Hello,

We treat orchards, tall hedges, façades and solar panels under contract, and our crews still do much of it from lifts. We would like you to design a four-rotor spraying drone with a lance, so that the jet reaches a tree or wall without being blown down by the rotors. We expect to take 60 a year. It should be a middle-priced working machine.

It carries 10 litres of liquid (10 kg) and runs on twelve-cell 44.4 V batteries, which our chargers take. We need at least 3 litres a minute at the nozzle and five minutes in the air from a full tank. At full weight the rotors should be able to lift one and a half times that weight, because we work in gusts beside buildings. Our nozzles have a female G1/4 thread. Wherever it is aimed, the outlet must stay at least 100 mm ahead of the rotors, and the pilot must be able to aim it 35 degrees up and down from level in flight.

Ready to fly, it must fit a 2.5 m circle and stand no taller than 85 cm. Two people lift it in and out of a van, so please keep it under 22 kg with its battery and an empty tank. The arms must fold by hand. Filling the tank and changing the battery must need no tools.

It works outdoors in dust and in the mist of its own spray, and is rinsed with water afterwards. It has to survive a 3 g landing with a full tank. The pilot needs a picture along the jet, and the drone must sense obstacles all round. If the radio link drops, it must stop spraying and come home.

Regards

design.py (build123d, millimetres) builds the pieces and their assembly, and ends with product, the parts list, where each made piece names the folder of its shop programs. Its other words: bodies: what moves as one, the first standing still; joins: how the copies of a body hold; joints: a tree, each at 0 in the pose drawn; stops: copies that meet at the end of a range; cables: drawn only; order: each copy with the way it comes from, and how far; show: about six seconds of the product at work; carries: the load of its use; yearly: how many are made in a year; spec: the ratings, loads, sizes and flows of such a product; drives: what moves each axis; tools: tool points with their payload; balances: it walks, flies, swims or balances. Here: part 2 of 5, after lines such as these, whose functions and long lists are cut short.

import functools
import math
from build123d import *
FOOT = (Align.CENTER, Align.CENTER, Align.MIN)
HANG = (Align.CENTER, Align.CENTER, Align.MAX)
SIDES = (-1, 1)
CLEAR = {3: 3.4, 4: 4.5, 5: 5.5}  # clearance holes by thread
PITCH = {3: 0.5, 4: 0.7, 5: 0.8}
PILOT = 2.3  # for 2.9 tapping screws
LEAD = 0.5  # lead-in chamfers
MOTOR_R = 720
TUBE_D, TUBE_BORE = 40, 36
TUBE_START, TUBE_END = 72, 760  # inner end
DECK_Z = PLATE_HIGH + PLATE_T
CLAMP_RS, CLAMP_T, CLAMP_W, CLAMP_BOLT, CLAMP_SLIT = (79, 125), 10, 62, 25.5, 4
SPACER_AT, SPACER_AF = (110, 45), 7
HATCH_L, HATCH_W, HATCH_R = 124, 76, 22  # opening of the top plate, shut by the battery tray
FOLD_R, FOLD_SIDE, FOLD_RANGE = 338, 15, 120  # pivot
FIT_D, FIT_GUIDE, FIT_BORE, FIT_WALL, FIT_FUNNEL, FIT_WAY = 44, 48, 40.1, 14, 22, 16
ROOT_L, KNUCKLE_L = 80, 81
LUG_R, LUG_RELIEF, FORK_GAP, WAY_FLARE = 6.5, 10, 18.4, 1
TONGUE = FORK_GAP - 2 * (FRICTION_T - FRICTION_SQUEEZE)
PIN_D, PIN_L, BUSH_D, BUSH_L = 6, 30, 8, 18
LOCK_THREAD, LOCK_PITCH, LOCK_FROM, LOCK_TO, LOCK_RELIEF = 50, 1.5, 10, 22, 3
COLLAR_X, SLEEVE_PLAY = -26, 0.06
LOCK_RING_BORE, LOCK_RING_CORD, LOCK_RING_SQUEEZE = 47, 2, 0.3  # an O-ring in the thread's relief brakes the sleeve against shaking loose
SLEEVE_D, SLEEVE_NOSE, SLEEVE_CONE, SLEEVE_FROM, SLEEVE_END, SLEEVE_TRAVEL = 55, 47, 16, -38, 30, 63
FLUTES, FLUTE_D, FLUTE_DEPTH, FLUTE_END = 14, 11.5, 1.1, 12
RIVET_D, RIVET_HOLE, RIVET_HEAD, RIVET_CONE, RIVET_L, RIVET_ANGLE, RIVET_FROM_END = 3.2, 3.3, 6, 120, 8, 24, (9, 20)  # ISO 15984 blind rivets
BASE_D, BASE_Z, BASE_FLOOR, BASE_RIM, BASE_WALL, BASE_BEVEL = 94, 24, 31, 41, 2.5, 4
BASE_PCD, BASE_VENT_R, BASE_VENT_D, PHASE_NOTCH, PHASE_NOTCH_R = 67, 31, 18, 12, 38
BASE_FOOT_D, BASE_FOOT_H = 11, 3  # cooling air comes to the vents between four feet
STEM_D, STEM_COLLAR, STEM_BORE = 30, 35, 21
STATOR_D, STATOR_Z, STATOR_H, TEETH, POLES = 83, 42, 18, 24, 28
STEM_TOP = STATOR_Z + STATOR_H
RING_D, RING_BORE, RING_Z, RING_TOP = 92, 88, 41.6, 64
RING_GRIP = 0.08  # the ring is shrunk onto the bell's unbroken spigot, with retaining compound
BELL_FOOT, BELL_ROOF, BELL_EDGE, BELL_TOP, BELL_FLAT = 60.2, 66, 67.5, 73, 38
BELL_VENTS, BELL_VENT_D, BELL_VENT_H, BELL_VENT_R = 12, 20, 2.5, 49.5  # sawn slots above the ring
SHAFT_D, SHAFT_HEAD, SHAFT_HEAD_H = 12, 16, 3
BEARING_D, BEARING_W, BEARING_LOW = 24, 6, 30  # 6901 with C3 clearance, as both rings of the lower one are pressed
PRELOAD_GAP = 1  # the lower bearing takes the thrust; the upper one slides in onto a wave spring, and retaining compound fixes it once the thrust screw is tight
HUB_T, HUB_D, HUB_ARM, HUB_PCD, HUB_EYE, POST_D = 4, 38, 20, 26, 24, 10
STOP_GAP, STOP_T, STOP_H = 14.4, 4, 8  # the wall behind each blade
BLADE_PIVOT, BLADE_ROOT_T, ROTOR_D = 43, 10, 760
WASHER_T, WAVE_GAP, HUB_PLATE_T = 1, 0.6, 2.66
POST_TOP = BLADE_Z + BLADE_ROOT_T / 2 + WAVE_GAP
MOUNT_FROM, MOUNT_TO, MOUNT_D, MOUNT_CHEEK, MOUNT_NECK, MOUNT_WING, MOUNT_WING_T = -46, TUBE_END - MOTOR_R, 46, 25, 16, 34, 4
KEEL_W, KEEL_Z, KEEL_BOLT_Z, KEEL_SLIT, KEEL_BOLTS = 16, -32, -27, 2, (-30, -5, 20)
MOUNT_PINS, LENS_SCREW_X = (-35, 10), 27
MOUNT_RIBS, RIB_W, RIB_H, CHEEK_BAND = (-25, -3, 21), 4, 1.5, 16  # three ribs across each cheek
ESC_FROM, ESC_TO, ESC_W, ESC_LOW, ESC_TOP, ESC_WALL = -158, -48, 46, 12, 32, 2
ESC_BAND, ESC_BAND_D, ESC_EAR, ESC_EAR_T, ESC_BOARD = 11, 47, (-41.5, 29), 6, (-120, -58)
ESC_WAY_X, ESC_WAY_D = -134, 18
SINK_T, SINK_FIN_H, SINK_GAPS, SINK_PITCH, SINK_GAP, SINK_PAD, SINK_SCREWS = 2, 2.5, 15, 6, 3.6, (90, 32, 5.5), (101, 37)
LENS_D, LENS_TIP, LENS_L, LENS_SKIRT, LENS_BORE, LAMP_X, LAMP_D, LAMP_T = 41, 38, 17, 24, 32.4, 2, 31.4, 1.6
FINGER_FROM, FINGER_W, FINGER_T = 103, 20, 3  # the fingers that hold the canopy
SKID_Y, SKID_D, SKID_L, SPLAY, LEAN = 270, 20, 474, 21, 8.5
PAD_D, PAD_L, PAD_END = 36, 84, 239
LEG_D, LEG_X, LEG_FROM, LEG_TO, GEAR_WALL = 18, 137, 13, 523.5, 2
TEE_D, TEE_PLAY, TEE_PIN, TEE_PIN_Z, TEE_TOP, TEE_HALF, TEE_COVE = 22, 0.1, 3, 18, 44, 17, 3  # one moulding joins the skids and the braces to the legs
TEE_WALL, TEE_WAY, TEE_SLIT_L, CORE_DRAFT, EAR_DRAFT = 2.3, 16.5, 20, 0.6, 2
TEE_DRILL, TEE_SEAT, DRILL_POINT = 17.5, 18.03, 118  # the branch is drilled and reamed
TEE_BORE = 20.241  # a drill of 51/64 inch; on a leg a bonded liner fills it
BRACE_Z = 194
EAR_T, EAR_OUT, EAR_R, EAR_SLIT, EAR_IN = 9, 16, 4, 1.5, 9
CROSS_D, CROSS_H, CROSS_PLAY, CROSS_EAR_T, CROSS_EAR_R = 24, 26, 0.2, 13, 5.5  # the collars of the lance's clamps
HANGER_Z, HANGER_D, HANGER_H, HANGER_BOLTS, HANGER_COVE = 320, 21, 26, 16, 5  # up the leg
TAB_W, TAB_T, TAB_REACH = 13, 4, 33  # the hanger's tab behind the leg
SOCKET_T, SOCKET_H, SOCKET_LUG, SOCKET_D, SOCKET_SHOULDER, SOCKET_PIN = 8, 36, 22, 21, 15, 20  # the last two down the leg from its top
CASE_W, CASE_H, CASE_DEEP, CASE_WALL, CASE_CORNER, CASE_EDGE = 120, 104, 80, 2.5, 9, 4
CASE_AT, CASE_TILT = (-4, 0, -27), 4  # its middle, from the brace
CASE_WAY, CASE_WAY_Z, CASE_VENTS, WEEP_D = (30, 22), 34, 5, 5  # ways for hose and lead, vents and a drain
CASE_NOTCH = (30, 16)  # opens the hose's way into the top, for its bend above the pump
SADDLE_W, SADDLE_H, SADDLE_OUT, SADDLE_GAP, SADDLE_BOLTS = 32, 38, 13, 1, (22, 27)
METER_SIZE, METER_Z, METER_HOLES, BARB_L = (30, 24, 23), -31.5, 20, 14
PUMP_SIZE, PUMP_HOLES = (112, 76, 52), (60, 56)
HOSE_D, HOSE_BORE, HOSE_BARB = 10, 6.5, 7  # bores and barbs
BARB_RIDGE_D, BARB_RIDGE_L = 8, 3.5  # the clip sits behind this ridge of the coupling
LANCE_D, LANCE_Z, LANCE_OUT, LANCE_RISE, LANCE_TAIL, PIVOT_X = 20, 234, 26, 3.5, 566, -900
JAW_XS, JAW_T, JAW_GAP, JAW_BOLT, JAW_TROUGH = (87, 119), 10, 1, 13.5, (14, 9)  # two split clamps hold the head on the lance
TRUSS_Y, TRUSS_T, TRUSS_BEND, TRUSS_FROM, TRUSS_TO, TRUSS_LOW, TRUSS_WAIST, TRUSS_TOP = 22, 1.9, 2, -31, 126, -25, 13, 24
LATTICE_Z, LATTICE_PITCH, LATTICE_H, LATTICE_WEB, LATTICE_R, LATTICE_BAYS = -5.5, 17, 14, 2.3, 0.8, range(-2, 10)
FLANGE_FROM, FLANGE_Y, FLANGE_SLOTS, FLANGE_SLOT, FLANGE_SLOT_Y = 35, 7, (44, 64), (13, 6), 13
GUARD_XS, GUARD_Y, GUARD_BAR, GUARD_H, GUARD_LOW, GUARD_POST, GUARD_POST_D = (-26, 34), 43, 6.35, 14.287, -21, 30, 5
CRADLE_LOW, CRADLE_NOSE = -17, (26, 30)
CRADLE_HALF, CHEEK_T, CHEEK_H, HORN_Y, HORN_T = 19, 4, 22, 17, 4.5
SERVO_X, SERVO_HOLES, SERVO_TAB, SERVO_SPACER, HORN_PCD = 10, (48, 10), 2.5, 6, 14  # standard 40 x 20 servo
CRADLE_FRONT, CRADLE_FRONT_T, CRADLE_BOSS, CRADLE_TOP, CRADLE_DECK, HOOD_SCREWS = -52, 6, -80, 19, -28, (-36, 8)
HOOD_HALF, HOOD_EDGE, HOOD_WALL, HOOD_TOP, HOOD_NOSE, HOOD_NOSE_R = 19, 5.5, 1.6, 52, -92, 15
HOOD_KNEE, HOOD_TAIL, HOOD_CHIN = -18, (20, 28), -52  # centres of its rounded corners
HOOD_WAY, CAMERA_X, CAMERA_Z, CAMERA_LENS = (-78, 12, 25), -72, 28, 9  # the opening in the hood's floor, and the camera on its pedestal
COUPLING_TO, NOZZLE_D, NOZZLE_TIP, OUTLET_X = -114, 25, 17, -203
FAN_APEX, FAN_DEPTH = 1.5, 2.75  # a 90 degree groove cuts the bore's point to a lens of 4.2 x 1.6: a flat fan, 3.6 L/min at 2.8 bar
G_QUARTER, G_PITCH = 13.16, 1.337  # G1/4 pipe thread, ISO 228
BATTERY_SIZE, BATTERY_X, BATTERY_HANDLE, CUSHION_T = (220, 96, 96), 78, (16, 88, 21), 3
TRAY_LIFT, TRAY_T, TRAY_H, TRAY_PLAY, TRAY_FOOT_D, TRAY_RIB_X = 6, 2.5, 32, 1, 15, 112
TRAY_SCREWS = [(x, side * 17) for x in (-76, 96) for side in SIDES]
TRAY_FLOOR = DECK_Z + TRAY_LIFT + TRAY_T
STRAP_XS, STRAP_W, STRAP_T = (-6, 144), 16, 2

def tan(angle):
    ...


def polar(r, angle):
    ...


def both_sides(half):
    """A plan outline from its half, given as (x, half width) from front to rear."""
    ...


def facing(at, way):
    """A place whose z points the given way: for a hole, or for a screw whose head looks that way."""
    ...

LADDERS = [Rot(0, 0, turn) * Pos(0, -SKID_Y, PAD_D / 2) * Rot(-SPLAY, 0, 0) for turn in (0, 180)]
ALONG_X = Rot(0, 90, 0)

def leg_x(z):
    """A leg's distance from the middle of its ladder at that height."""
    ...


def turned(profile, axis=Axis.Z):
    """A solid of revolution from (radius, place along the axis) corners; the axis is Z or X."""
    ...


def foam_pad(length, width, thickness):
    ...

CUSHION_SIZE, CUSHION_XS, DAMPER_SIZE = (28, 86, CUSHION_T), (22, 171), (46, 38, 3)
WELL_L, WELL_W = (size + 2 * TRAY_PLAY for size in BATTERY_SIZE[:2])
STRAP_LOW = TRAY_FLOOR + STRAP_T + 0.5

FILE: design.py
def make_battery_tray():
    """A well that stops the pack on all four sides. Its floor roofs the top plate's hatch, and its skirt stands round it."""
    floor, front = DECK_Z + TRAY_LIFT, TRAY_SCREWS[0][0] - TRAY_FOOT_D / 2
    skirt = (HATCH_L + 8, HATCH_W + 8, HATCH_R + 4)
    with BuildPart() as piece:
        with BuildSketch(Plane.XY.offset(floor)), Locations((BATTERY_X, 0)):
            RectangleRounded(WELL_L + 2 * TRAY_T, WELL_W + 2 * TRAY_T, 2 + TRAY_T)
        extrude(amount=TRAY_T + TRAY_H)
        with BuildSketch(Plane.XY.offset(TRAY_FLOOR)), Locations((BATTERY_X, 0)):
            RectangleRounded(WELL_L, WELL_W, 2)
        extrude(amount=TRAY_H, mode=Mode.SUBTRACT)
        chamfer(piece.faces().sort_by(Axis.Z)[-1].inner_wires()[0].edges(), 1.2)
        with BuildSketch(Plane.XY.offset(floor)), Locations((front, 0)):
            RectangleRounded(-2 * front, skirt[1], 12, align=(Align.MIN, Align.CENTER))
        extrude(amount=TRAY_T)
        with BuildSketch(Plane.XY.offset(DECK_Z)):
            RectangleRounded(*skirt)
            offset(amount=-TRAY_T, mode=Mode.SUBTRACT)
            with Locations((TRAY_RIB_X, 0)):
                Rectangle(TRAY_T, 2 * SPACER_AT[1] - FINGER_W - 4)
            with Locations(*TRAY_SCREWS):
                Circle(TRAY_FOOT_D / 2 - 0.5)
        extrude(amount=TRAY_LIFT)
        with Locations(*[(x, y, TRAY_FLOOR) for x, y in TRAY_SCREWS]):
            CounterBoreHole(CLEAR[4] / 2, 4.5, TRAY_FLOOR - DECK_Z - 3)
        with Locations(*[(x, 0, TRAY_FLOOR) for x in STRAP_XS]):  # slots that keep the straps
            Box(STRAP_W + 1, 2 * WELL_W, STRAP_LOW - TRAY_FLOOR, align=FOOT, mode=Mode.SUBTRACT)
    return piece.part


def make_battery_cushion():
    return foam_pad(*CUSHION_SIZE)


def make_damping_pad():
    return foam_pad(*DAMPER_SIZE)


# ---------------------------------------------------------------- arms
def fitting_rivets(end):
    """Flush rivets near a fitting's mouth, which lies at x = end of the fold."""
    return [Pos(end - math.copysign(x, end), 0, 0) * Rot(90 + side * RIVET_ANGLE, 0, 0) * Pos(0, 0, FIT_D / 2 - 0.2) for side in SIDES for x in RIVET_FROM_END]


ROOT_RIVETS, KNUCKLE_RIVETS = fitting_rivets(-ROOT_L), fitting_rivets(KNUCKLE_L)
PIVOT = (0, -FOLD_SIDE)
LOCK_SHOULDER, COLLAR_H = LOCK_TO + LOCK_RELIEF, (FIT_GUIDE - FIT_D) / 2
ROOT_OUTSIDE = [(FIT_D / 2 - LEAD, -ROOT_L), (FIT_D / 2, LEAD - ROOT_L), (FIT_D / 2, COLLAR_X - COLLAR_H), (FIT_GUIDE / 2, COLLAR_X), (FIT_GUIDE / 2, LUG_R)]
KNUCKLE_OUTSIDE = [(FIT_GUIDE / 2, -LUG_R), (FIT_GUIDE / 2, LOCK_FROM), (LOCK_THREAD / 2, LOCK_FROM + 1), (LOCK_THREAD / 2, LOCK_TO), (LOCK_RING_BORE / 2, LOCK_TO), (LOCK_RING_BORE / 2, LOCK_SHOULDER),
                   (LOCK_THREAD / 2, LOCK_SHOULDER), (LOCK_THREAD / 2, SLEEVE_END - 1), (FIT_D / 2, SLEEVE_END - 1), (FIT_D / 2, KNUCKLE_L - LEAD), (FIT_D / 2 - LEAD, KNUCKLE_L)]
SLEEVE_THREAD, SLEEVE_RELIEF, SLEEVE_MOUTH = (LOCK_FROM - 1, LOCK_TO - 1), 4, LOCK_RING_BORE / 2 + LOCK_RING_CORD - LOCK_RING_SQUEEZE
SLEEVE_OUTSIDE = [(SLEEVE_NOSE / 2, SLEEVE_FROM), (SLEEVE_D / 2, SLEEVE_FROM + SLEEVE_CONE), (SLEEVE_D / 2, SLEEVE_END - 1), (SLEEVE_D / 2 - 1, SLEEVE_END)]
SLEEVE_INSIDE = [(FIT_D / 2 + 0.2, SLEEVE_FROM), (FIT_D / 2 + 0.2, COLLAR_X - COLLAR_H + 0.2), (FIT_GUIDE / 2 + SLEEVE_PLAY, COLLAR_X + SLEEVE_PLAY), (FIT_GUIDE / 2 + SLEEVE_PLAY, SLEEVE_THREAD[0] - SLEEVE_RELIEF),
                 (SLEEVE_MOUTH, SLEEVE_THREAD[0] - SLEEVE_RELIEF), (SLEEVE_MOUTH, SLEEVE_THREAD[0]), (LOCK_THREAD / 2, SLEEVE_THREAD[0]), (LOCK_THREAD / 2, SLEEVE_THREAD[1]), (SLEEVE_MOUTH, SLEEVE_THREAD[1]),
                 (SLEEVE_MOUTH, SLEEVE_END - 1.5), (SLEEVE_MOUTH + LEAD, SLEEVE_END)]


def fitting_inside(end):
    """Bore of a fold fitting from its mouth at x = end: the tube's seat, then the cable way, which flares at the end face."""
    s, way_r = math.copysign(1, end), FIT_WAY / 2
    return [(FIT_BORE / 2 + LEAD, end), (FIT_BORE / 2, end - s * LEAD), (FIT_BORE / 2, s * FIT_WALL), (FIT_FUNNEL / 2, s * FIT_WALL), (way_r, s * (FIT_WALL - (FIT_FUNNEL - FIT_WAY) / 2 / tan(59))),
            (way_r, s * 3 * WAY_FLARE), (way_r + WAY_FLARE, s * LEAD), (way_r + WAY_FLARE, -s * LUG_R)]


def fitting_plan(s):
    """A fold fitting seen from above: flat end, lug and bevel; s is the side of the fold on which it lies."""
    bevel = polar(40, -90 + s * FOLD_RANGE / 2)
    with BuildSketch() as plan:
        corners = [(0, 40), PIVOT, (bevel[0], bevel[1] - FOLD_SIDE), (s * 100, -40), (s * 100, 40)]
        Polygon(*corners[::s], align=None)
        with Locations(PIVOT):
            Circle(LUG_R)
        fillet(plan.vertices().sort_by_distance((*PIVOT, 0))[:2], 3.3)
    return plan.sketch


def fork_gap():
    with BuildSketch() as gap, Locations((-25, 0)):
        SlotCenterToCenter(40, FORK_GAP)
    return gap.sketch


def rivet_cone(d):
    """How high a flush rivet's cone stands at that diameter, from the top of its head."""
    return (d - RIVET_HEAD) / 2 / tan(RIVET_CONE / 2)


def rivet_holes(places):
    with BuildPart() as holes:
        with Locations(*places):
            add(turned([(0, -6), (RIVET_HOLE / 2, -6), (RIVET_HOLE / 2, rivet_cone(RIVET_HOLE)), (RIVET_HEAD / 2 + 1, rivet_cone(RIVET_HEAD + 2)), (0, rivet_cone(RIVET_HEAD + 2))]))
    return holes.part


def make_fold_root():
    with BuildPart() as piece:
        add(turned(ROOT_OUTSIDE + fitting_inside(-ROOT_L)[::-1], Axis.X))
        extrude(fitting_plan(-1), amount=30, both=True, mode=Mode.INTERSECT)
        extrude(Plane.YZ.offset(-LUG_RELIEF) * fork_gap(), amount=20, dir=(1, 0, 0), mode=Mode.SUBTRACT)
        with Locations(PIVOT):
            Hole(PIN_D / 2 - 0.01)
        add(rivet_holes(ROOT_RIVETS), mode=Mode.SUBTRACT)
    return piece.part


def make_fold_knuckle():
    with BuildPart() as piece:
        add(turned(KNUCKLE_OUTSIDE + fitting_inside(KNUCKLE_L), Axis.X))
        extrude(fitting_plan(1), amount=30, both=True, mode=Mode.INTERSECT)
        with Locations(*[(*PIVOT, side * (TONGUE / 2 + 10)) for side in SIDES]):  # leaves the tongue
            Cylinder(LUG_RELIEF, 20, mode=Mode.SUBTRACT)
        with Locations(PIVOT):
            Hole(BUSH_D / 2 - 0.01)
        add(rivet_holes(KNUCKLE_RIVETS), mode=Mode.SUBTRACT)
    return piece.part


def make_lock_sleeve():
    with BuildPart() as piece:
        add(turned(SLEEVE_OUTSIDE + SLEEVE_INSIDE[::-1], Axis.X))
        with BuildSketch(Plane.YZ.offset(SLEEVE_FROM)), PolarLocations((SLEEVE_D + FLUTE_D) / 2 - FLUTE_DEPTH, FLUTES):
            Circle(FLUTE_D / 2)
        extrude(amount=FLUTE_END - SLEEVE_FROM, mode=Mode.SUBTRACT)
    return piece.part


def tube(d, bore, start, end, holes=(), axis=Axis.X):
    """A length of tube; holes are (place with z looking outward, diameter, depth)."""
    with BuildPart() as piece:
        add(turned([(bore / 2, start), (d / 2, start), (d / 2, end), (bore / 2, end)], axis))
        for place, size, depth in holes:
            with Locations(place * Pos(0, 0, 1)):
                Cylinder(size / 2, depth + 1, align=HANG, mode=Mode.SUBTRACT)
    return piece.part


def on_tube(x, side):
    """The place on an arm tube's flank."""
    return facing((x, side * TUBE_D / 2, 0), (0, side, 0))


ESC_BAND_X = ESC_FROM + ESC_BAND / 2
INNER_TUBE = (TUBE_START, FOLD_R - FIT_WALL, [(Pos(CLAMP_RS[1], 0, TUBE_D / 2), 4.1, 5), *((Pos(FOLD_R, 0, 0) * p * Pos(0, 0, -1.8), RIVET_HOLE, 5) for p in ROOT_RIVETS)])
OUTER_TUBE = (FOLD_R + FIT_WALL, TUBE_END, [*((Pos(FOLD_R, 0, 0) * p * Pos(0, 0, -1.8), RIVET_HOLE, 5) for p in KNUCKLE_RIVETS), (Pos(MOTOR_R + ESC_WAY_X, 0, TUBE_D / 2), ESC_WAY_D, 9),
                                            *((on_tube(MOTOR_R + x, side), d, 5) for side in SIDES for x, d in ((MOUNT_PINS[0], 4.1), (MOUNT_PINS[1], 4.1), (LENS_SCREW_X, 3.1), (ESC_BAND_X, RIVET_HOLE)))])


def make_inner_tube():
    return tube(TUBE_D, TUBE_BORE, *INNER_TUBE)


def make_outer_tube():
    return tube(TUBE_D, TUBE_BORE, *OUTER_TUBE)


# ---------------------------------------------------------------- motor mount, controller, lamp
BASE_SCREWS = [polar(BASE_PCD / 2, angle) for angle in (60, 120, 240, 300)]
ESC_EARS = [(ESC_EAR[0], side * ESC_EAR[1]) for side in SIDES]
ESC_X, ESC_L = (ESC_FROM + ESC_TO) / 2, ESC_TO - ESC_FROM
WING_TO = 24
KEEL_CUT = -MOUNT_D / 2 - 0.3


def mount_section():
    with BuildSketch() as section:
        Circle(MOUNT_D / 2)
        Rectangle(2 * (MOUNT_CHEEK + RIB_H), CHEEK_BAND)
        with Locations((0, BASE_Z)):
            Rectangle(2 * MOUNT_WING, MOUNT_WING_T, align=(Align.CENTER, Align.MAX))
            Rectangle(2 * MOUNT_NECK, BASE_Z, align=(Align.CENTER, Align.MAX))
        Rectangle(KEEL_W, -KEEL_Z, align=(Align.CENTER, Align.MAX))
        fillet(section.vertices(), 0.8)
        Circle(FIT_BORE / 2, mode=Mode.SUBTRACT)
    return section.sketch


def wing_trim():
    """What is cut off the wings beyond the motor's screws, seen from above."""
    with BuildSketch() as trim:
        with Locations(*[(WING_TO + 20, side * (MOUNT_NECK + 15.5)) for side in SIDES]):
            RectangleRounded(40, 30, 7)
    return trim.sketch


def keel_trim():
    """What is cut off the keel round its three lugs, seen from the side."""
    first, last, low = KEEL_BOLTS[0], KEEL_BOLTS[-1], KEEL_Z - 0.2
    with BuildSketch() as trim:
        Polygon((-70, -60), (70, -60), (70, KEEL_CUT), (last + 12, KEEL_CUT), (last + 4, low), (first - 4, low), (first - 12, KEEL_CUT), (-70, KEEL_CUT), align=None)
        fillet(trim.vertices().filter_by_position(Axis.X, -60, 60), 5)
        with Locations(*[((a + b) / 2, KEEL_Z - 9) for a, b in zip(KEEL_BOLTS, KEEL_BOLTS[1:])]):
            Circle(11.5)
    return trim.sketch


def cheek_lands():
    """What is cut off a cheek between its ribs, seen from the side: (from, to) along the arm."""
    edges = [MOUNT_FROM - 4, *(x + side * RIB_W / 2 for x in MOUNT_RIBS for side in SIDES), MOUNT_TO + 4]
    return list(zip(edges[::2], edges[1::2]))


def make_motor_mount():
    with BuildPart() as piece:
        extrude(Plane.YZ.offset(MOUNT_FROM) * mount_section(), amount=MOUNT_TO - MOUNT_FROM, dir=(1, 0, 0))
        extrude(Plane.XY.offset(BASE_Z) * wing_trim(), amount=MOUNT_WING_T + 1, dir=(0, 0, -1), mode=Mode.SUBTRACT)
        extrude(Plane.XZ * keel_trim(), amount=KEEL_W, both=True, mode=Mode.SUBTRACT)
        for start, end in cheek_lands():
            with Locations(((start + end) / 2, 0, 0)), GridLocations(0, 2 * (MOUNT_CHEEK + RIB_H), 1, 2):
                Box(end - start, 2 * RIB_H, CHEEK_BAND + 2, mode=Mode.SUBTRACT)
        Box(MOUNT_D * 3, KEEL_SLIT, 1 - KEEL_Z, align=HANG, mode=Mode.SUBTRACT)
        for spots, d in ((BASE_SCREWS, CLEAR[4]), (ESC_EARS, 3)):
            with Locations(*[(x, y, BASE_Z) for x, y in spots]):
                Hole(d / 2, MOUNT_WING_T + 1)
        with BuildSketch(Plane.XZ):
            with Locations(*[(x, KEEL_BOLT_Z) for x in KEEL_BOLTS]):
                Circle(CLEAR[4] / 2)
            with Locations(*[(x, 0) for x in MOUNT_PINS]):
                Circle(2)  # M4
            with Locations((LENS_SCREW_X, 0)):
                Circle(1.5)  # M3
        extrude(amount=MOUNT_CHEEK, both=True, mode=Mode.SUBTRACT)
    return piece.part


def make_controller_case():
    with BuildPart() as piece:
        with BuildSketch(Plane.XY.offset(ESC_LOW)), Locations((ESC_X, 0)):
            RectangleRounded(ESC_L, ESC_W, 4)
        extrude(amount=ESC_TOP - ESC_LOW)
        with BuildSketch(Plane.XY.offset(BASE_Z)):  # fairing that is screwed to the mount
            Polygon(*both_sides([(ESC_TO - 16, ESC_W / 2 - 1), (ESC_EAR[0] - 3, MOUNT_WING), (ESC_EAR[0] + 8, MOUNT_WING)]), align=None)
            Circle(BASE_D / 2 + 0.5, mode=Mode.SUBTRACT)
            with Locations(*ESC_EARS):
                Circle(CLEAR[3] / 2, mode=Mode.SUBTRACT)
        extrude(amount=ESC_EAR_T)
        with BuildSketch(Plane.XY.offset(ESC_LOW + ESC_WALL)), Locations((ESC_X, 0)):
            RectangleRounded(ESC_L - 2 * ESC_WALL, ESC_W - 2 * ESC_WALL, 2)
            with GridLocations(*SINK_SCREWS, 2, 2):
                Circle(3.5, mode=Mode.SUBTRACT)
        extrude(amount=ESC_TOP, mode=Mode.SUBTRACT)
        with BuildSketch(Plane.YZ.offset(ESC_FROM)):
            Circle(TUBE_D / 2 + ESC_WALL)
            with Locations((0, ESC_LOW)):
                Rectangle(ESC_W, ESC_TOP, align=(Align.CENTER, Align.MIN), mode=Mode.INTERSECT)
        extrude(amount=ESC_L)
        with BuildSketch(Plane.YZ.offset(ESC_FROM - 1)):
            Circle(ESC_BAND_D / 2)
            with Locations((0, 4)):
                RectangleRounded(ESC_BAND_D + 2, 20, 2)
        extrude(amount=ESC_BAND + 1)
        Cylinder(TUBE_D / 2 + 0.15, 400, rotation=(0, 90, 0), mode=Mode.SUBTRACT)
        with Locations((ESC_WAY_X, 0, 0)):
            Cylinder(ESC_WAY_D / 2, ESC_TOP, align=FOOT, mode=Mode.SUBTRACT)
        with Locations((ESC_TO, 0, ESC_TOP)):
            Box(8, PHASE_NOTCH, ESC_TOP - BASE_Z + 0.5, align=HANG, mode=Mode.SUBTRACT)
        with Locations((ESC_X, 0, ESC_TOP)), GridLocations(*SINK_SCREWS, 2, 2):
            Hole(PILOT / 2, 10)
        with Locations((ESC_BAND_X, 0, 0)):
            Cylinder(RIVET_HOLE / 2, 60, rotation=(90, 0, 0), mode=Mode.SUBTRACT)
    return piece.part


def make_heat_sink():
    length, width, high = SINK_PAD
    with BuildPart() as piece:
        with BuildSketch():
            RectangleRounded(ESC_L, ESC_W, 4)
            with GridLocations(*SINK_SCREWS, 2, 2):
                Circle(CLEAR[3] / 2, mode=Mode.SUBTRACT)
        extrude(amount=SINK_T)
        with BuildSketch(Plane.XY.offset(SINK_T)):  # a comb of fins along each edge
            Rectangle(length + 2, ESC_W)
            with GridLocations(SINK_PITCH, width + 22, SINK_GAPS, 2):
                SlotOverall(21, SINK_GAP, rotation=90, mode=Mode.SUBTRACT)
        extrude(amount=SINK_FIN_H)
        with BuildSketch(Plane.XY.offset(SINK_T)):
            RectangleRounded(length, width, 3)
        extrude(amount=high)
    return piece.part


LENS_SCREW_AT, LENS_SCREW_D = LENS_SCREW_X - MOUNT_TO, 3.1


def lens_moulding():
    """Along z from the tube's end, with flutes round it and rings on its face."""
    skirt, bore, face = TUBE_BORE / 2 - 0.1, LENS_BORE / 2, LENS_L - 0.8
    rings = [corner for r in (15, 10, 5) for corner in ((r + 1.5, face), (r, LENS_L), (r - 1.5, face))]
    with BuildPart() as piece:
        add(turned([(bore, -LENS_SKIRT), (skirt - 0.3, -LENS_SKIRT), (skirt, 0), (LENS_D / 2, 0), (LENS_D / 2, 2), (LENS_TIP / 2, face - 1.5), (LENS_TIP / 2 - 1.5, face), *rings, (0, face), (0, face - 2.2), (bore - 1.4, face - 2.2), (bore - 0.4, face - 3.2)]))
        with Locations((0, 0, 3)), PolarLocations(LENS_D / 2 + 1.9, 16, 11.25):
            Cone(2.6, 4.2, LENS_L - 2, align=FOOT, mode=Mode.SUBTRACT)
        with BuildSketch(Plane.XY.offset(LAMP_X)), PolarLocations(bore - 0.6, 4, 45):  # ribs on which the lamp board lies
            Rectangle(2, 1.4)
        extrude(amount=face - LAMP_X - 1.5, taper=-0.8)
    return piece.part


def make_lamp_lens():
    with BuildPart() as piece:
        add(lens_moulding())
        with Locations((0, 0, LENS_SCREW_AT)):
            Cylinder(LENS_SCREW_D / 2, LENS_D, rotation=(90, 0, 0), mode=Mode.SUBTRACT)
    return piece.part


def make_lamp_board():
    with BuildPart() as piece:
        Cylinder(LAMP_D / 2, LAMP_T, align=FOOT)
    return piece.part


# ---------------------------------------------------------------- motor and hub
BEARING_HIGH, SEAT_R, JOURNAL_R = STEM_TOP - BEARING_W, BEARING_D / 2 - 0.008, SHAFT_D / 2 + 0.004  # N7 lower seat, k5 shaft
BASE_OUTSIDE = [(BASE_D / 2 - BASE_BEVEL, BASE_Z), (BASE_D / 2, BASE_Z + BASE_BEVEL), (BASE_D / 2, BASE_RIM), (STEM_COLLAR / 2, BASE_RIM), (STEM_COLLAR / 2, STATOR_Z), (STEM_D / 2 - 0.02, STATOR_Z), (STEM_D / 2 - 0.02, STEM_TOP - LEAD), (STEM_D / 2 - LEAD, STEM_TOP)]
FLOAT_R, SPRING_Z = BEARING_D / 2 + 0.015, BEARING_HIGH - PRELOAD_GAP  # G7 upper seat
BASE_INSIDE = [(SEAT_R + LEAD, BASE_Z), (SEAT_R + LEAD, BASE_Z + BASE_FOOT_H), (SEAT_R, BASE_Z + BASE_FOOT_H + LEAD), (SEAT_R, BEARING_LOW + BEARING_W), (STEM_BORE / 2, BEARING_LOW + BEARING_W), (STEM_BORE / 2, SPRING_Z),
               (FLOAT_R, SPRING_Z), (FLOAT_R, STEM_TOP - 0.3), (FLOAT_R + 0.3, STEM_TOP)]
BELL_OUTSIDE = [(RING_BORE / 2 - 0.4, BELL_FOOT), ((RING_BORE + RING_GRIP) / 2, BELL_FOOT + 0.4), ((RING_BORE + RING_GRIP) / 2, RING_TOP), (RING_D / 2, RING_TOP), (RING_D / 2, BELL_EDGE), (RING_D / 2 - 10, BELL_EDGE + 2.5), (BELL_FLAT / 2, BELL_TOP)]
BELL_INSIDE = [(RING_BORE / 2 - 2, BELL_FOOT), (RING_BORE / 2 - 2, BELL_ROOF), (SHAFT_D / 2 - 0.015, BELL_ROOF), (SHAFT_D / 2 - 0.015, BELL_TOP - LEAD), (SHAFT_D / 2 + LEAD, BELL_TOP)]
SHAFT_END, SHAFT_TAP, SHAFT_DRILL = BEARING_LOW + 0.6, 12, 15
SHAFT_OUTSIDE = [(SHAFT_D / 2 - LEAD, SHAFT_END), (JOURNAL_R, SHAFT_END + LEAD), (JOURNAL_R, BELL_TOP), (SHAFT_HEAD / 2 - 0.03, BELL_TOP), (SHAFT_HEAD / 2 - 0.03, BELL_TOP + SHAFT_HEAD_H - LEAD), (SHAFT_HEAD / 2 - LEAD, BELL_TOP + SHAFT_HEAD_H)]
HUB_SCREWS = [polar(HUB_PCD / 2, 45 + 90 * k) for k in range(4)]


def make_motor_base():
    with BuildPart() as piece:
        add(turned(BASE_OUTSIDE + BASE_INSIDE[::-1]))
        with BuildSketch(Plane.XY.offset(BASE_FLOOR)):
            Circle(BASE_D / 2 - BASE_WALL)
            Circle(STEM_COLLAR / 2, mode=Mode.SUBTRACT)
        extrude(amount=BASE_RIM - BASE_FLOOR, mode=Mode.SUBTRACT)
        with BuildSketch(Plane.XY.offset(BASE_Z)):  # leaves the feet
            Circle(BASE_D / 2)
            with Locations(*BASE_SCREWS):
                Circle(BASE_FOOT_D / 2, mode=Mode.SUBTRACT)
        extrude(amount=BASE_FOOT_H, mode=Mode.SUBTRACT)
        with BuildSketch(Plane.XY.offset(BASE_Z)):
            with PolarLocations(BASE_VENT_R, 6, 30):
                Circle(BASE_VENT_D / 2)
            with Locations((-PHASE_NOTCH_R - 10, 0)):
                SlotCenterToCenter(20, PHASE_NOTCH)
            with Locations(*BASE_SCREWS):
                Circle(2)  # M4
        extrude(amount=BASE_RIM - BASE_Z, mode=Mode.SUBTRACT)
    return piece.part


def make_motor_bell():
    with BuildPart() as piece:
        add(turned(BELL_OUTSIDE + BELL_INSIDE[::-1]))
        with Locations((0, 0, BELL_ROOF)), PolarLocations(BELL_VENT_R, BELL_VENTS):
            Cylinder(BELL_VENT_D / 2, BELL_VENT_H, align=HANG, mode=Mode.SUBTRACT)
        with Locations(*HUB_SCREWS):
            Hole(2)  # M4
    return piece.part


def make_motor_shaft():
    return turned([*SHAFT_OUTSIDE, (0, BELL_TOP + SHAFT_HEAD_H), (0, SHAFT_END + SHAFT_DRILL), (2.1, SHAFT_END + SHAFT_DRILL), (2.1, SHAFT_END + SHAFT_TAP), (2.5, SHAFT_END + SHAFT_TAP), (2.5, SHAFT_END)])  # M5


def hub_star(middle, arm, eye):
    with BuildSketch() as star:
        Circle(middle / 2)
        with PolarLocations(BLADE_PIVOT / 2, 3):
            Rectangle(BLADE_PIVOT, arm)
        with PolarLocations(BLADE_PIVOT, 3):
            Circle(eye / 2)
        fillet([v for v in star.vertices() if abs(math.hypot(v.X, v.Y) - middle / 2) < 0.01], 10)
        fillet([v for v in star.vertices() if BLADE_PIVOT - eye / 2 < math.hypot(v.X, v.Y) < BLADE_PIVOT], 6)
    return star.sketch


def make_hub():
    with BuildPart() as piece:
        extrude(hub_star(HUB_D, HUB_ARM, HUB_EYE), amount=HUB_T)
        with Locations((0, 0, HUB_T)):
            with PolarLocations(BLADE_PIVOT, 3):
                Cylinder(POST_D / 2, POST_TOP - BELL_TOP - HUB_T, align=FOOT)
            chamfer(piece.edges().group_by(Axis.Z)[-1], LEAD)
            with PolarLocations(BLADE_PIVOT - STOP_GAP - STOP_T / 2, 3):
                Box(STOP_T, HUB_ARM - 1, STOP_H, align=FOOT)
        with PolarLocations(BLADE_PIVOT, 3):
            Hole(2.5)  # M5
        with Locations(*HUB_SCREWS):
            Hole(CLEAR[4] / 2)
        Hole(SHAFT_HEAD / 2)
    return piece.part


def make_hub_plate():
    with BuildPart() as piece:
        extrude(hub_star(HUB_D - 12, HUB_ARM - 6, HUB_EYE), amount=HUB_PLATE_T)
        with PolarLocations(BLADE_PIVOT, 3):
            Hole(CLEAR[5] / 2)
        with BuildSketch(), PolarLocations(BLADE_PIVOT / 2, 3):
            SlotOverall(18, 5)
        extrude(amount=HUB_PLATE_T, mode=Mode.SUBTRACT)
    return piece.part


# ---------------------------------------------------------------- landing gear
BRACE_HALF = round(leg_x(BRACE_Z) - LEG_FROM)
TEE_RUN, TEE_PINNED = Rot(0, 90 + LEAN, 0), facing((0, 0, TEE_PIN_Z), (0, -1, 0))  # a tee's branch is its z
LEG_PINS = [TEE_PINNED, facing((0, 0, LEG_TO - SOCKET_PIN), (1, 0, 0))]
BRACE_PINS = [Rot(-SPLAY, 0, 0) * facing((side * (leg_x(BRACE_Z) - TEE_PIN_Z), 0, 0), (0, -1, 0)) for side in SIDES]
LEG_HOLES, BRACE_HOLES = ([(pin * Pos(0, 0, LEG_D / 2), TEE_PIN, LEG_D + 1) for pin in pins] for pins in (LEG_PINS, BRACE_PINS))
TEE_PINCHES = [facing((side * EAR_OUT, 0, TEE_TOP - EAR_IN), (0, -1, 0)) for side in SIDES]
HANGER_PINCHES = [facing((0, -EAR_OUT, side * HANGER_BOLTS / 2), (1, 0, 0)) for side in SIDES]
LANCE_FROM, LANCE_BORE = PIVOT_X + JAW_XS[0] - JAW_T / 2, 17


def make_leg():
    return tube(LEG_D, LEG_D - 2 * GEAR_WALL, LEG_FROM, LEG_TO, LEG_HOLES, Axis.Z)


def make_skid():
    return tube(SKID_D, SKID_D - 2 * GEAR_WALL, -SKID_L / 2, SKID_L / 2)

def make_brace():
    return tube(LEG_D, LEG_D - 2 * GEAR_WALL, -BRACE_HALF, BRACE_HALF, BRACE_HOLES)


def make_tee_liner():
    return tube(SKID_D, LEG_D + TEE_PLAY, -TEE_HALF, TEE_HALF, axis=Axis.Z)


def make_skid_sleeve():
    return tube(PAD_D, SKID_D, 0, PAD_L)


def make_lance():
    return tube(LANCE_D, LANCE_BORE, LANCE_FROM, LANCE_TAIL)


def tee_branch_core():
    """What the branch's core leaves open: the way down to the sleeve, and the slit."""
    with BuildPart() as core:
        Cone(TEE_WAY / 2, TEE_WAY / 2 + TEE_TOP * tan(CORE_DRAFT), TEE_TOP, align=FOOT)
        with BuildSketch(Plane.XY.offset(TEE_TOP)):
            Rectangle(3 * EAR_OUT, EAR_SLIT)
        extrude(amount=-TEE_SLIT_L, taper=CORE_DRAFT)
    return core.part


def tee_body():
    """A slanted sleeve with a slit, eared socket as its branch, neither yet bored."""
    core = tee_branch_core()
    with BuildPart() as body:
        with Locations(TEE_RUN):
            Cylinder(SKID_D / 2 + TEE_WALL, 2 * TEE_HALF)
        Cylinder(TEE_D / 2, TEE_TOP, align=FOOT)
        fillet(body.edges(Select.NEW), TEE_COVE)
        with BuildSketch(Plane.XZ), Locations((0, TEE_TOP - EAR_IN)):
            SlotCenterToCenter(2 * EAR_OUT, 2 * EAR_R)
        extrude(amount=EAR_T / 2, both=True, taper=EAR_DRAFT)
        with Locations(*TEE_PINCHES):
            Cylinder(CLEAR[3] / 2, EAR_T, mode=Mode.SUBTRACT)
        add(core, mode=Mode.SUBTRACT)
    return body.part


def make_skid_tee():
    body = tee_body()
    seat = [(0, LEG_FROM - TEE_DRILL / 2 / tan(DRILL_POINT / 2)), (TEE_DRILL / 2, LEG_FROM), (TEE_SEAT / 2, LEG_FROM), (TEE_SEAT / 2, TEE_TOP), (0, TEE_TOP)]
    with BuildPart() as piece:
        add(body)
        add(turned(seat), mode=Mode.SUBTRACT)
        with Locations(TEE_RUN):
            Cylinder(TEE_BORE / 2, 2 * TEE_HALF, mode=Mode.SUBTRACT)
        with Locations(TEE_PINNED):
            Cylinder(TEE_PIN / 2, 2 * TEE_D, mode=Mode.SUBTRACT)
    return piece.part


def hanger_plan(tab):
    """A hanger's band and ears seen along the leg, with or without the tab."""
    with BuildSketch() as plan:
        Circle(HANGER_D / 2)
        RectangleRounded(EAR_T, EAR_OUT + EAR_R, 1, align=(Align.CENTER, Align.MAX))
        if tab:
            with Locations((0, TAB_REACH / 2)):
                SlotCenterToCenter(TAB_REACH, TAB_W, rotation=90)
        fillet([v for v in plan.vertices() if 1 < abs(v.Y) < HANGER_D / 2], HANGER_COVE)
    return plan.sketch


def make_tank_hanger():
    """A thin band that two bolts pinch on the leg; the tank stands on its tab."""
    with BuildPart() as piece:
        extrude(hanger_plan(False), amount=HANGER_H / 2, both=True)
        extrude(Pos(0, 0, -HANGER_H / 2) * hanger_plan(True), amount=TAB_T, dir=(0, 0, 1))
        Cylinder((LEG_D + TEE_PLAY) / 2, HANGER_H, mode=Mode.SUBTRACT)
        Box(EAR_SLIT, 2 * EAR_OUT, HANGER_H, align=(Align.CENTER, Align.MAX, Align.CENTER), mode=Mode.SUBTRACT)
        with Locations(*HANGER_PINCHES):
            Cylinder(CLEAR[3] / 2, EAR_T, mode=Mode.SUBTRACT)
        with Locations((0, TAB_REACH)):
            Hole(CLEAR[5] / 2)
    return piece.part


def lance_crossing(side):
    """Where the lance crosses a near leg, in the ladder; side 1 is the rear leg."""
    z = (LANCE_Z - side * LEG_X * tan(LANCE_RISE)) / (1 - side * tan(LEAN) * tan(LANCE_RISE))
    return Pos(side * leg_x(z), 0, z)


CROSS_RING = Pos(0, -LANCE_OUT, 0) * Rot(0, LANCE_RISE, 0)
CROSS_BOLT = CROSS_RING * facing((0, -7, -21), (0, -1, 0))
CROSS_TAB = 18


def cross_pinch(side):
    return Rot(0, -side * LEAN, 0) * facing((0, EAR_OUT, 0), (side, 0, 0))


def make_lance_clamp(side):
    collar = Rot(0, -side * LEAN, 0)
    with BuildPart() as piece:
        with Locations(collar):
            Cylinder(CROSS_D / 2, CROSS_H)
        with BuildSketch(Plane(collar * Pos(0, (EAR_OUT + CROSS_EAR_R) / 2, 0) * Rot(0, 90, 0))):
            RectangleRounded(CROSS_H - 1, EAR_OUT + CROSS_EAR_R, 4)
        extrude(amount=CROSS_EAR_T / 2, both=True)
        with Locations(CROSS_RING):
            Cylinder(LANCE_D / 2 + 3.5, 26, rotation=(0, 90, 0))
            with Locations((0, LANCE_OUT / 2 - 2, 2)):
                Box(19, LANCE_OUT - 4, 18)
            with Locations((0, CROSS_TAB / 2 - 7, -18)):
                Box(20, CROSS_TAB, 22)
            Cylinder((LANCE_D + CROSS_PLAY) / 2, 30, rotation=(0, 90, 0), mode=Mode.SUBTRACT)
            Box(30, EAR_SLIT, 30, align=HANG, mode=Mode.SUBTRACT)
        with Locations(collar):
            Cylinder((LEG_D + CROSS_PLAY) / 2, CROSS_H + 10, mode=Mode.SUBTRACT)
            with Locations((0, EAR_OUT, 0)):
                Box(EAR_SLIT, 20, CROSS_H + 2, mode=Mode.SUBTRACT)
        with Locations(cross_pinch(side)):
            Cylinder(CLEAR[3] / 2, CROSS_EAR_T + 2, mode=Mode.SUBTRACT)
        with Locations(CROSS_BOLT):
            Cylinder(CLEAR[5] / 2, CROSS_TAB, align=HANG, mode=Mode.SUBTRACT)
            with Locations((0, 0, -CROSS_TAB)):
                Cylinder(3, 8, align=FOOT, mode=Mode.SUBTRACT)  # M5 insert
    return piece.part


# ---------------------------------------------------------------- pump mounting
BRACES = [ladder * Pos(0, 0, BRACE_Z) * Rot(SPLAY, 0, 0) for ladder in LADDERS]  # upright, -y looks outward
SADDLE_SPOTS = [(x * SADDLE_BOLTS[0] / 2, z * SADDLE_BOLTS[1] / 2) for x in SIDES for z in SIDES]
CASE = Pos(CASE_AT) * Rot(0, -CASE_TILT, 0)
PUMP_Y = SADDLE_OUT + CASE_DEEP / 2 + 2
PUMP_SEAT = CASE * Pos(0, PUMP_Y, CASE_WALL - CASE_H / 2)
PUMP = BRACES[0] * PUMP_SEAT
METER = BRACES[0] * Pos(0, SADDLE_OUT - METER_SIZE[1] / 2, METER_Z)


def make_saddle():
    with BuildPart() as piece:
        with BuildSketch(Plane.XZ.offset(SADDLE_GAP / 2)):
            RectangleRounded(SADDLE_W, SADDLE_H, 3)
            with Locations(*SADDLE_SPOTS):
                Circle(CLEAR[3] / 2, mode=Mode.SUBTRACT)
        extrude(amount=SADDLE_OUT - SADDLE_GAP / 2)
        Cylinder(LEG_D / 2, SADDLE_W, rotation=(0, 90, 0), mode=Mode.SUBTRACT)
    return piece.part


def make_pump_case():
    """A rounded box, open toward the far ladder, that carries the pump and keeps the spray off it."""
    with BuildPart() as box:
        with BuildSketch(Plane.XZ.offset(-SADDLE_OUT)):
            RectangleRounded(CASE_W, CASE_H, CASE_CORNER)
        extrude(amount=-CASE_DEEP)
        fillet(box.edges().group_by(Axis.Y)[0], CASE_EDGE)
        with BuildSketch(Plane.XZ.offset(-SADDLE_OUT - CASE_WALL)):
            RectangleRounded(CASE_W - 2 * CASE_WALL, CASE_H - 2 * CASE_WALL, CASE_CORNER - CASE_WALL)
        extrude(amount=-CASE_DEEP, mode=Mode.SUBTRACT)
        fillet(box.faces().filter_by(Plane.XZ).sort_by(Axis.Y)[1].edges(), CASE_EDGE - CASE_WALL)
        with BuildSketch(Plane.YZ):
            with Locations((PUMP_Y, CASE_WAY_Z)):
                SlotOverall(*CASE_WAY)
            with Locations((PUMP_Y, -CASE_H / 5)), GridLocations(10, 0, CASE_VENTS, 1):
                SlotOverall(CASE_H / 4, 3, rotation=90)
        extrude(amount=CASE_W, both=True, mode=Mode.SUBTRACT)
        with BuildSketch(Plane.XY.offset(CASE_WAY_Z)), Locations((-CASE_W / 2, PUMP_Y)):
            SlotOverall(*CASE_NOTCH)
        extrude(amount=CASE_H / 2, mode=Mode.SUBTRACT)
    with BuildPart() as piece:
        add(CASE * box.part)
        with Locations(*[facing((x, SADDLE_OUT, z), (0, 1, 0)) for x, z in SADDLE_SPOTS + [(side * METER_HOLES / 2, METER_Z) for side in SIDES]]):
            Cylinder(CLEAR[3] / 2, 4 * CASE_WALL, mode=Mode.SUBTRACT)
        with Locations(PUMP_SEAT):
            with GridLocations(*PUMP_HOLES, 2, 2):
                Cylinder(CLEAR[4] / 2, 4 * CASE_WALL, mode=Mode.SUBTRACT)
            with Locations((CASE_CORNER + WEEP_D - CASE_W / 2, 0)):
                Cylinder(WEEP_D / 2, 4 * CASE_WALL, mode=Mode.SUBTRACT)
    return piece.part


# ---------------------------------------------------------------- head
TRUSS_OUT, GUARD_HIGH = TRUSS_Y + TRUSS_T, GUARD_LOW + GUARD_BAR + GUARD_POST
JAW_BOLTS = [(x, side * JAW_BOLT) for x in JAW_XS for side in SIDES]
GUARDS = [Pos(x, 0, 0) * Rot(0, 0, turn) for turn in (180, 0) for x in GUARD_XS]  # y looks outward
GUARD_END, GUARD_TAP = GUARD_Y + 3.5, 8  # the thread in an arm's root
SERVO_SPOTS = [(SERVO_X + x * SERVO_HOLES[0] / 2, z * SERVO_HOLES[1] / 2) for x in SIDES for z in SIDES]
HOOD_SPOTS = [(HOOD_SCREWS[0], side * HOOD_SCREWS[1]) for side in SIDES]
HORN_SPOTS = [polar(HORN_PCD / 2, 45 + 90 * k) for k in range(4)]
IDLER_SEAT, IDLER_SHIM = 13.03, 1  # the reamed seat of the 695 bearing
SERVO_SEAT = TRUSS_OUT + SERVO_SPACER
HOSE_OUT, COUPLING_THREAD, CRADLE_WALL = JAW_XS[0] - JAW_T, 12, 12
COUPLING_AF, COUPLING_BORE, COUPLING_NOSE, HEX_L = 17.462, 4.5, 10, 8
COUPLING_NUT, COUPLING_NUT_AF, COUPLING_NUT_T = Pos(CRADLE_BOSS + 5, 0, 0) * ALONG_X, 16, 5
COUPLING_TAIL = CRADLE_BOSS + CRADLE_WALL + BARB_L
COUPLING_FRONT = [(G_QUARTER / 2 - 1, COUPLING_TO - COUPLING_NOSE), (G_QUARTER / 2, COUPLING_TO - COUPLING_NOSE + 1), (G_QUARTER / 2, COUPLING_TO - 2.5), (5.6, COUPLING_TO - 2.5), (5.6, COUPLING_TO), (8, COUPLING_TO), (8, COUPLING_TO + 10),
                  (8.5, COUPLING_TO + 10.5), (8.5, COUPLING_TO + 15), (7, COUPLING_TO + 15), (7, COUPLING_TO + 17.5), (8.5, COUPLING_TO + 17.5), (8.5, CRADLE_BOSS - HEX_L)]
COUPLING_REAR = [(5.2, CRADLE_BOSS), (5.2, CRADLE_BOSS + 2.5), (COUPLING_THREAD / 2, CRADLE_BOSS + 2.5), (COUPLING_THREAD / 2, CRADLE_BOSS + CRADLE_WALL - 1), (COUPLING_THREAD / 2 - 1, CRADLE_BOSS + CRADLE_WALL),
                 (HOSE_BARB / 2, CRADLE_BOSS + CRADLE_WALL), (HOSE_BARB / 2, COUPLING_TAIL - BARB_RIDGE_L), (BARB_RIDGE_D / 2, COUPLING_TAIL - BARB_RIDGE_L), (HOSE_BARB / 2 - 0.4, COUPLING_TAIL)]
NOZZLE_STEP, VALVE_D, VALVE_L, NOZZLE_WAY, NOZZLE_TAP = -178, 11.8, 28, 10.6, 13
NOZZLE_WAY_END = OUTLET_X + FAN_APEX + NOZZLE_WAY / 2 / tan(59)
SEAL_BORE, SEAL_CORD, GLAND_D, GLAND_L = 11, 1.5, 13.6, 2.5  # the O-ring in the thread's relief is squeezed by a fifth
FLAT_SEAL, FLAT_SQUEEZE = 2, 0.4
VALVE_SEAT = COUPLING_TO - COUPLING_NOSE - FLAT_SEAL + FLAT_SQUEEZE - VALVE_L
NOZZLE_OUTSIDE = [(NOZZLE_TIP / 2 - 2, OUTLET_X), (NOZZLE_TIP / 2, OUTLET_X + 3), (NOZZLE_TIP / 2, NOZZLE_STEP - 3), (NOZZLE_D / 2, NOZZLE_STEP), (NOZZLE_D / 2, COUPLING_TO - 5), (NOZZLE_D / 2 - 2, COUPLING_TO)]
NOZZLE_GLAND = [(GLAND_D / 2 + 0.3, COUPLING_TO), (GLAND_D / 2, COUPLING_TO - 0.5), (GLAND_D / 2, COUPLING_TO - GLAND_L)]
NOZZLE_GROOVES = (NOZZLE_STEP + 5, COUPLING_TO - 14)


def jaw_outline():
    """Half a head clamp seen along the lance; the leads lie in the trough on its back."""
    with BuildSketch() as outline:
        with Locations((0, JAW_GAP / 2)):
            Rectangle(2 * TRUSS_Y, TRUSS_TOP - JAW_GAP / 2, align=(Align.CENTER, Align.MIN))
        fillet(outline.vertices().group_by(Axis.Y)[-1], TRUSS_BEND + LEAD)
        Circle(LANCE_D / 2, mode=Mode.SUBTRACT)
        with Locations((0, TRUSS_TOP)):
            RectangleRounded(JAW_TROUGH[0], 2 * JAW_TROUGH[1], 4, mode=Mode.SUBTRACT)
    return outline.sketch


def make_head_clamp():
    with BuildPart() as piece:
        extrude(Plane.YZ * jaw_outline(), amount=JAW_T / 2, both=True)
        with GridLocations(0, 2 * JAW_BOLT, 1, 2):
            Hole(CLEAR[4] / 2)
    return piece.part


def lattice_hole(bay, row):
    """A triangle between the diagonals of a truss; row 1 is the upper one, which the lower mirrors."""
    x, half, chord = bay * LATTICE_PITCH / 2, LATTICE_PITCH / 2, LATTICE_Z + row * LATTICE_H
    base, apex = (chord, LATTICE_Z) if bay % 2 else (LATTICE_Z, chord)
    with BuildSketch() as hole:
        Polygon(*[(x - half, base), (x + half, base), (x, apex)][::1 if apex > base else -1], align=None)
        offset(amount=-LATTICE_WEB / 2, kind=Kind.INTERSECTION)
        fillet(hole.vertices(), LATTICE_R)
    return hole.sketch


def truss_web(side):
    """A side of the head's frame below its bend; the near one (-1) carries the pivot screw, the far one the servo."""
    top, post = TRUSS_TOP - TRUSS_BEND, GUARD_XS[0] - TRUSS_FROM
    front, rear, rise = GUARD_XS[0] + post, GUARD_XS[1] - post, top - TRUSS_WAIST
    bays = [bay for bay in LATTICE_BAYS if side < 0 or (bay - 1) * LATTICE_PITCH / 2 > SERVO_SPOTS[-1][0]]
    holes = [lattice_hole(bay, row) for bay in bays for row in SIDES if (bay, row) != (0, 1)]
    with BuildSketch() as web:
        Polygon((TRUSS_FROM, TRUSS_LOW), (TRUSS_TO, TRUSS_LOW), (TRUSS_TO, top), (rear, top), (rear - rise, TRUSS_WAIST), (front + rise, TRUSS_WAIST), (front, top), (TRUSS_FROM, top), align=None)
        fillet([v for v in web.vertices() if v.X < TRUSS_TO or v.Y < 0], 3)
        add(holes, mode=Mode.SUBTRACT)
        with Locations(*[(x, z) for x in GUARD_XS for z in (GUARD_LOW, GUARD_HIGH)], *SERVO_SPOTS * (side > 0)):
            Circle(CLEAR[3] / 2, mode=Mode.SUBTRACT)
        if side < 0:
            Circle(2.55, mode=Mode.SUBTRACT)
        else:
            with Locations((SERVO_X, 0)):
                RectangleRounded(40.6, 20.6, 1, mode=Mode.SUBTRACT)
    return web.sketch


def make_idler_spacer():
    """Wide under the pivot screw's head, and narrow on the bearing's inner ring."""
    length = TRUSS_Y - CRADLE_HALF
    return turned([(2.55, 0), (5, 0), (5, length / 2), (3.5, length), (2.55, length)])


def truss_flange(side):
    """The perforated rail along a truss's top."""
    with BuildSketch() as flange:
        with Locations((FLANGE_FROM, side * (FLANGE_Y + TRUSS_Y - TRUSS_BEND) / 2)):
            Rectangle(TRUSS_TO - FLANGE_FROM, TRUSS_Y - TRUSS_BEND - FLANGE_Y, align=(Align.MIN, Align.CENTER))
        fillet(flange.vertices().sort_by(lambda v: abs(v.Y))[:2], 2)
        with Locations(*[(x, side * JAW_BOLT) for x in JAW_XS]):
            Circle(CLEAR[4] / 2, mode=Mode.SUBTRACT)
        with Locations(*[(x, side * FLANGE_SLOT_Y) for x in FLANGE_SLOTS]):
            SlotOverall(*FLANGE_SLOT, mode=Mode.SUBTRACT)
    return flange.sketch


def make_truss(side):
    flange, web = truss_flange(side), truss_web(side)
    with BuildPart() as piece:
        extrude(Plane.XY.offset(TRUSS_TOP) * flange, amount=TRUSS_T, dir=(0, 0, 1))
        with BuildSketch(Plane.YZ.offset(FLANGE_FROM)), Locations((side * (TRUSS_Y - TRUSS_BEND), TRUSS_TOP - TRUSS_BEND)):
            Circle(TRUSS_BEND + TRUSS_T)
            Circle(TRUSS_BEND, mode=Mode.SUBTRACT)
            Rectangle(TRUSS_Y, TRUSS_Y, align=(Align.MIN if side > 0 else Align.MAX, Align.MIN), mode=Mode.INTERSECT)
        extrude(amount=TRUSS_TO - FLANGE_FROM, dir=(1, 0, 0))
        extrude(Plane.XZ.offset(-side * TRUSS_Y) * web, amount=TRUSS_T, dir=(0, side, 0))
    return piece.part


def make_guard_arm(z, height):
    """An arm of a guard rib: screwed to the truss at the height z, and to the rib's post at its end."""
    with BuildPart() as piece:
        with Locations((0, TRUSS_OUT, z - GUARD_BAR / 2)):
            Box(GUARD_BAR, GUARD_END - TRUSS_OUT, height, align=(Align.CENTER, Align.MIN, Align.MIN))
        with Locations((0, GUARD_Y, z)):
            Hole(CLEAR[3] / 2)
        with Locations(facing((0, TRUSS_OUT, z), (0, 1, 0))):  # M3
            Cylinder(1.5, GUARD_TAP, align=FOOT, mode=Mode.SUBTRACT)
            Cylinder(1.5 - PITCH[3] / 2, GUARD_TAP + 4 * PITCH[3], align=FOOT, mode=Mode.SUBTRACT)
    return piece.part


def make_cradle():
    back = CRADLE_FRONT + CRADLE_FRONT_T
    with BuildPart() as piece:
        with BuildSketch(Plane.XZ.offset(CRADLE_HALF - CHEEK_T), Plane.XZ.offset(-HORN_Y)):  # cheeks
            Circle(CHEEK_H / 2)
            Rectangle(-back, CHEEK_H, align=(Align.MAX, Align.CENTER))
            with Locations(((back - CHEEK_H / 2) / 2, 0)):
                SlotOverall(26, CHEEK_H / 2, mode=Mode.SUBTRACT)
        extrude(amount=CHEEK_T)
        with BuildSketch(Plane.YZ.offset(CRADLE_FRONT)) as wall, Locations((0, CRADLE_TOP)):  # cross wall
            Rectangle(2 * CRADLE_HALF, CRADLE_TOP - CRADLE_LOW, align=(Align.CENTER, Align.MAX))
            fillet(wall.vertices().group_by(Axis.Y)[0], 4)
        extrude(amount=CRADLE_FRONT_T)
        with BuildSketch(Plane.YZ.offset(CRADLE_BOSS)), Locations((0, CRADLE_LOW)):  # nose block
            RectangleRounded(*CRADLE_NOSE, 4, align=(Align.CENTER, Align.MIN))
        extrude(amount=CRADLE_FRONT - CRADLE_BOSS)
        with BuildSketch(Plane.XY.offset(CRADLE_TOP)) as deck:  # deck for the hood
            with Locations((back, 0)):
                Rectangle(CRADLE_DECK - back, 2 * CRADLE_HALF - 6, align=(Align.MIN, Align.CENTER))
            fillet(deck.vertices().group_by(Axis.X)[-1], 4)
            with Locations(*HOOD_SPOTS):
                Circle(CLEAR[3] / 2, mode=Mode.SUBTRACT)
        extrude(amount=3, dir=(0, 0, -1))
        with Locations((CAMERA_X + 12, 0, CAMERA_Z)):  # the camera's pedestal
            Box(17, 20, 2.5, align=(Align.MAX, Align.CENTER, Align.MAX))
            Box(14, 6, CAMERA_Z, align=HANG)
        with BuildSketch(Plane(COUPLING_NUT)):  # a well that keeps the coupling's nut from turning
            RegularPolygon(COUPLING_NUT_AF / 2 + 0.2, 6, major_radius=False)
        extrude(amount=back - CRADLE_BOSS, mode=Mode.SUBTRACT)
        with Locations((COUPLING_TAIL - BARB_L, 0, 0)):  # open below, for the fingers that push the hose on and the pincers that close its clip
            Box(CRADLE_FRONT - COUPLING_TAIL + BARB_L, COUPLING_NUT_AF, 20, align=(Align.MIN, Align.CENTER, Align.MAX), mode=Mode.SUBTRACT)
        with Locations(COUPLING_NUT):
            Cylinder(COUPLING_THREAD / 2 + 0.25, CRADLE_WALL, align=HANG, mode=Mode.SUBTRACT)
        with BuildSketch(Plane.XZ.offset(CRADLE_HALF - CHEEK_T)):
            Circle(IDLER_SEAT / 2)
        with BuildSketch(Plane.XZ.offset(-HORN_Y)):
            Circle(3.2)
            with Locations(*HORN_SPOTS):
                Circle(CLEAR[3] / 2)
        extrude(amount=CHEEK_T, mode=Mode.SUBTRACT)
    return piece.part


def hood_form(inset):
    """Round nose, flat crown and sloping tail, with all edges rounded; with inset, the room inside."""
    top, low, r = HOOD_TOP - HOOD_EDGE, CRADLE_TOP + HOOD_EDGE, HOOD_NOSE_R - HOOD_EDGE
    centre, chin = Vector(HOOD_NOSE + HOOD_NOSE_R, top - r), Vector(HOOD_CHIN, low)
    rise = math.degrees(math.atan2(centre.Y - low, HOOD_CHIN - centre.X) - math.asin(r / (chin - centre).length))
    with BuildPart() as form:
        with BuildSketch(Plane.XZ):
            with BuildLine():
                nose = CenterArc(centre, r, 90, 180 - rise)
                Polyline(nose @ 1, chin, (0, low), HOOD_TAIL, (HOOD_KNEE, top), nose @ 0)
            make_face()
        extrude(amount=HOOD_HALF - HOOD_EDGE, both=True)
        offset(amount=HOOD_EDGE - inset)
    return form.part


def make_camera_hood():
    outer, inner, (first, last, width) = hood_form(0), hood_form(HOOD_WALL), HOOD_WAY
    with BuildPart() as piece:
        add(outer)
        add(inner, mode=Mode.SUBTRACT)
        with BuildSketch(Plane.XY.offset(CRADLE_TOP)):
            with Locations((first, 0)):
                RectangleRounded(last - first, width, 3, align=(Align.MIN, Align.CENTER))
        extrude(amount=CAMERA_Z - CRADLE_TOP, mode=Mode.SUBTRACT)
        with Locations(*[(x, y, CRADLE_TOP) for x, y in HOOD_SPOTS]):
            Cylinder(3.5, HOOD_TOP - CRADLE_TOP - HOOD_WALL / 2, align=FOOT)
            Cylinder(PILOT / 2, 10, align=FOOT, mode=Mode.SUBTRACT)
        with Locations((HOOD_NOSE, 0, CAMERA_Z + CAMERA_LENS)):
            Cylinder(6.5, 10, rotation=(0, 90, 0), mode=Mode.SUBTRACT)
    return piece.part


def make_coupling():
    start, end = COUPLING_FRONT[0][1], COUPLING_TAIL
    with BuildPart() as piece:
        add(turned([*COUPLING_FRONT, (8.5, CRADLE_BOSS), *COUPLING_REAR, (0, end), (0, start)], Axis.X))
        with BuildSketch(Plane.YZ.offset(CRADLE_BOSS - HEX_L)):
            RegularPolygon(COUPLING_AF / 2, 6, major_radius=False)
        extrude(amount=HEX_L)
        Cylinder(COUPLING_BORE / 2, 400, rotation=(0, 90, 0), mode=Mode.SUBTRACT)
    return piece.part


def make_nozzle():
    inside = [*NOZZLE_GLAND, (G_QUARTER / 2, COUPLING_TO - GLAND_L), (G_QUARTER / 2, COUPLING_TO - NOZZLE_TAP), (VALVE_D / 2, COUPLING_TO - NOZZLE_TAP), (VALVE_D / 2, VALVE_SEAT), (NOZZLE_WAY / 2, VALVE_SEAT), (NOZZLE_WAY / 2, NOZZLE_WAY_END),
              (0, OUTLET_X + FAN_APEX), (0, OUTLET_X)]
    with BuildPart() as piece:
        add(turned(NOZZLE_OUTSIDE + inside, Axis.X))
        for x in NOZZLE_GROOVES:
            add(tube(NOZZLE_D + 2, NOZZLE_D - 1.6, x, x + 2), mode=Mode.SUBTRACT)
        with BuildSketch(Plane.XZ):  # the groove that spreads the fan
            Polygon((OUTLET_X + FAN_DEPTH, 0), (OUTLET_X - 1, FAN_DEPTH + 1), (OUTLET_X - 1, -FAN_DEPTH - 1), align=None)
        extrude(amount=NOZZLE_TIP, both=True, mode=Mode.SUBTRACT)
    return piece.part


def ring(bore, d, height, z=0):
    return turned([(bore / 2, z), (d / 2, z), (d / 2, z + height), (bore / 2, z + height)])


def screw(d, length, head, key):
    """A screw with that head profile and a hexagon socket; its shank points to -z."""
    top = head[-1][1]
    with BuildPart() as piece:
        add(turned([(0, -length), (0.39 * d, -length), (d / 2, 0.12 * d - length), (d / 2, 0), *head, (0, top)]))
        with BuildSketch(Plane.XY.offset(top)):
            RegularPolygon(key / 2, 6, major_radius=False)
        extrude(amount=-0.55 * top, mode=Mode.SUBTRACT)
    return piece.part


def cap_screw(d, length):
    r = {3: 2.75, 4: 3.5, 5: 4.25}[d]
    return screw(d, length, [(r, 0), (r, 0.9 * d), (0.9 * r, d)], {3: 2.5, 4: 3, 5: 4}[d])


def button_screw(d, length):
    return screw(d, length, [(0.95 * d, 0), (0.95 * d, 0.08 * d), (0.86 * d, 0.22 * d), (0.42 * d, 0.55 * d)], {3: 2, 4: 2.5, 5: 3}[d])


def tapping_screw(length):
    with BuildPart() as piece:
        add(turned([(0, -length), (0.3, -length), (1.45, 2.3 - length), (1.45, 0), (2.75, 0), (2.75, 1.4), (1.8, 2.4), (0, 2.4)]))
        with Locations((0, 0, 2.4)):
            Box(2.8, 0.7, 1.2, align=HANG, mode=Mode.SUBTRACT)
            Box(0.7, 2.8, 1.2, align=HANG, mode=Mode.SUBTRACT)
    return piece.part


def hexagon(af, height, bore):
    with BuildPart() as piece:
        with BuildSketch():
            RegularPolygon(af / 2, 6, major_radius=False)
            Circle(bore / 2, mode=Mode.SUBTRACT)
        extrude(amount=height)
    return piece.part
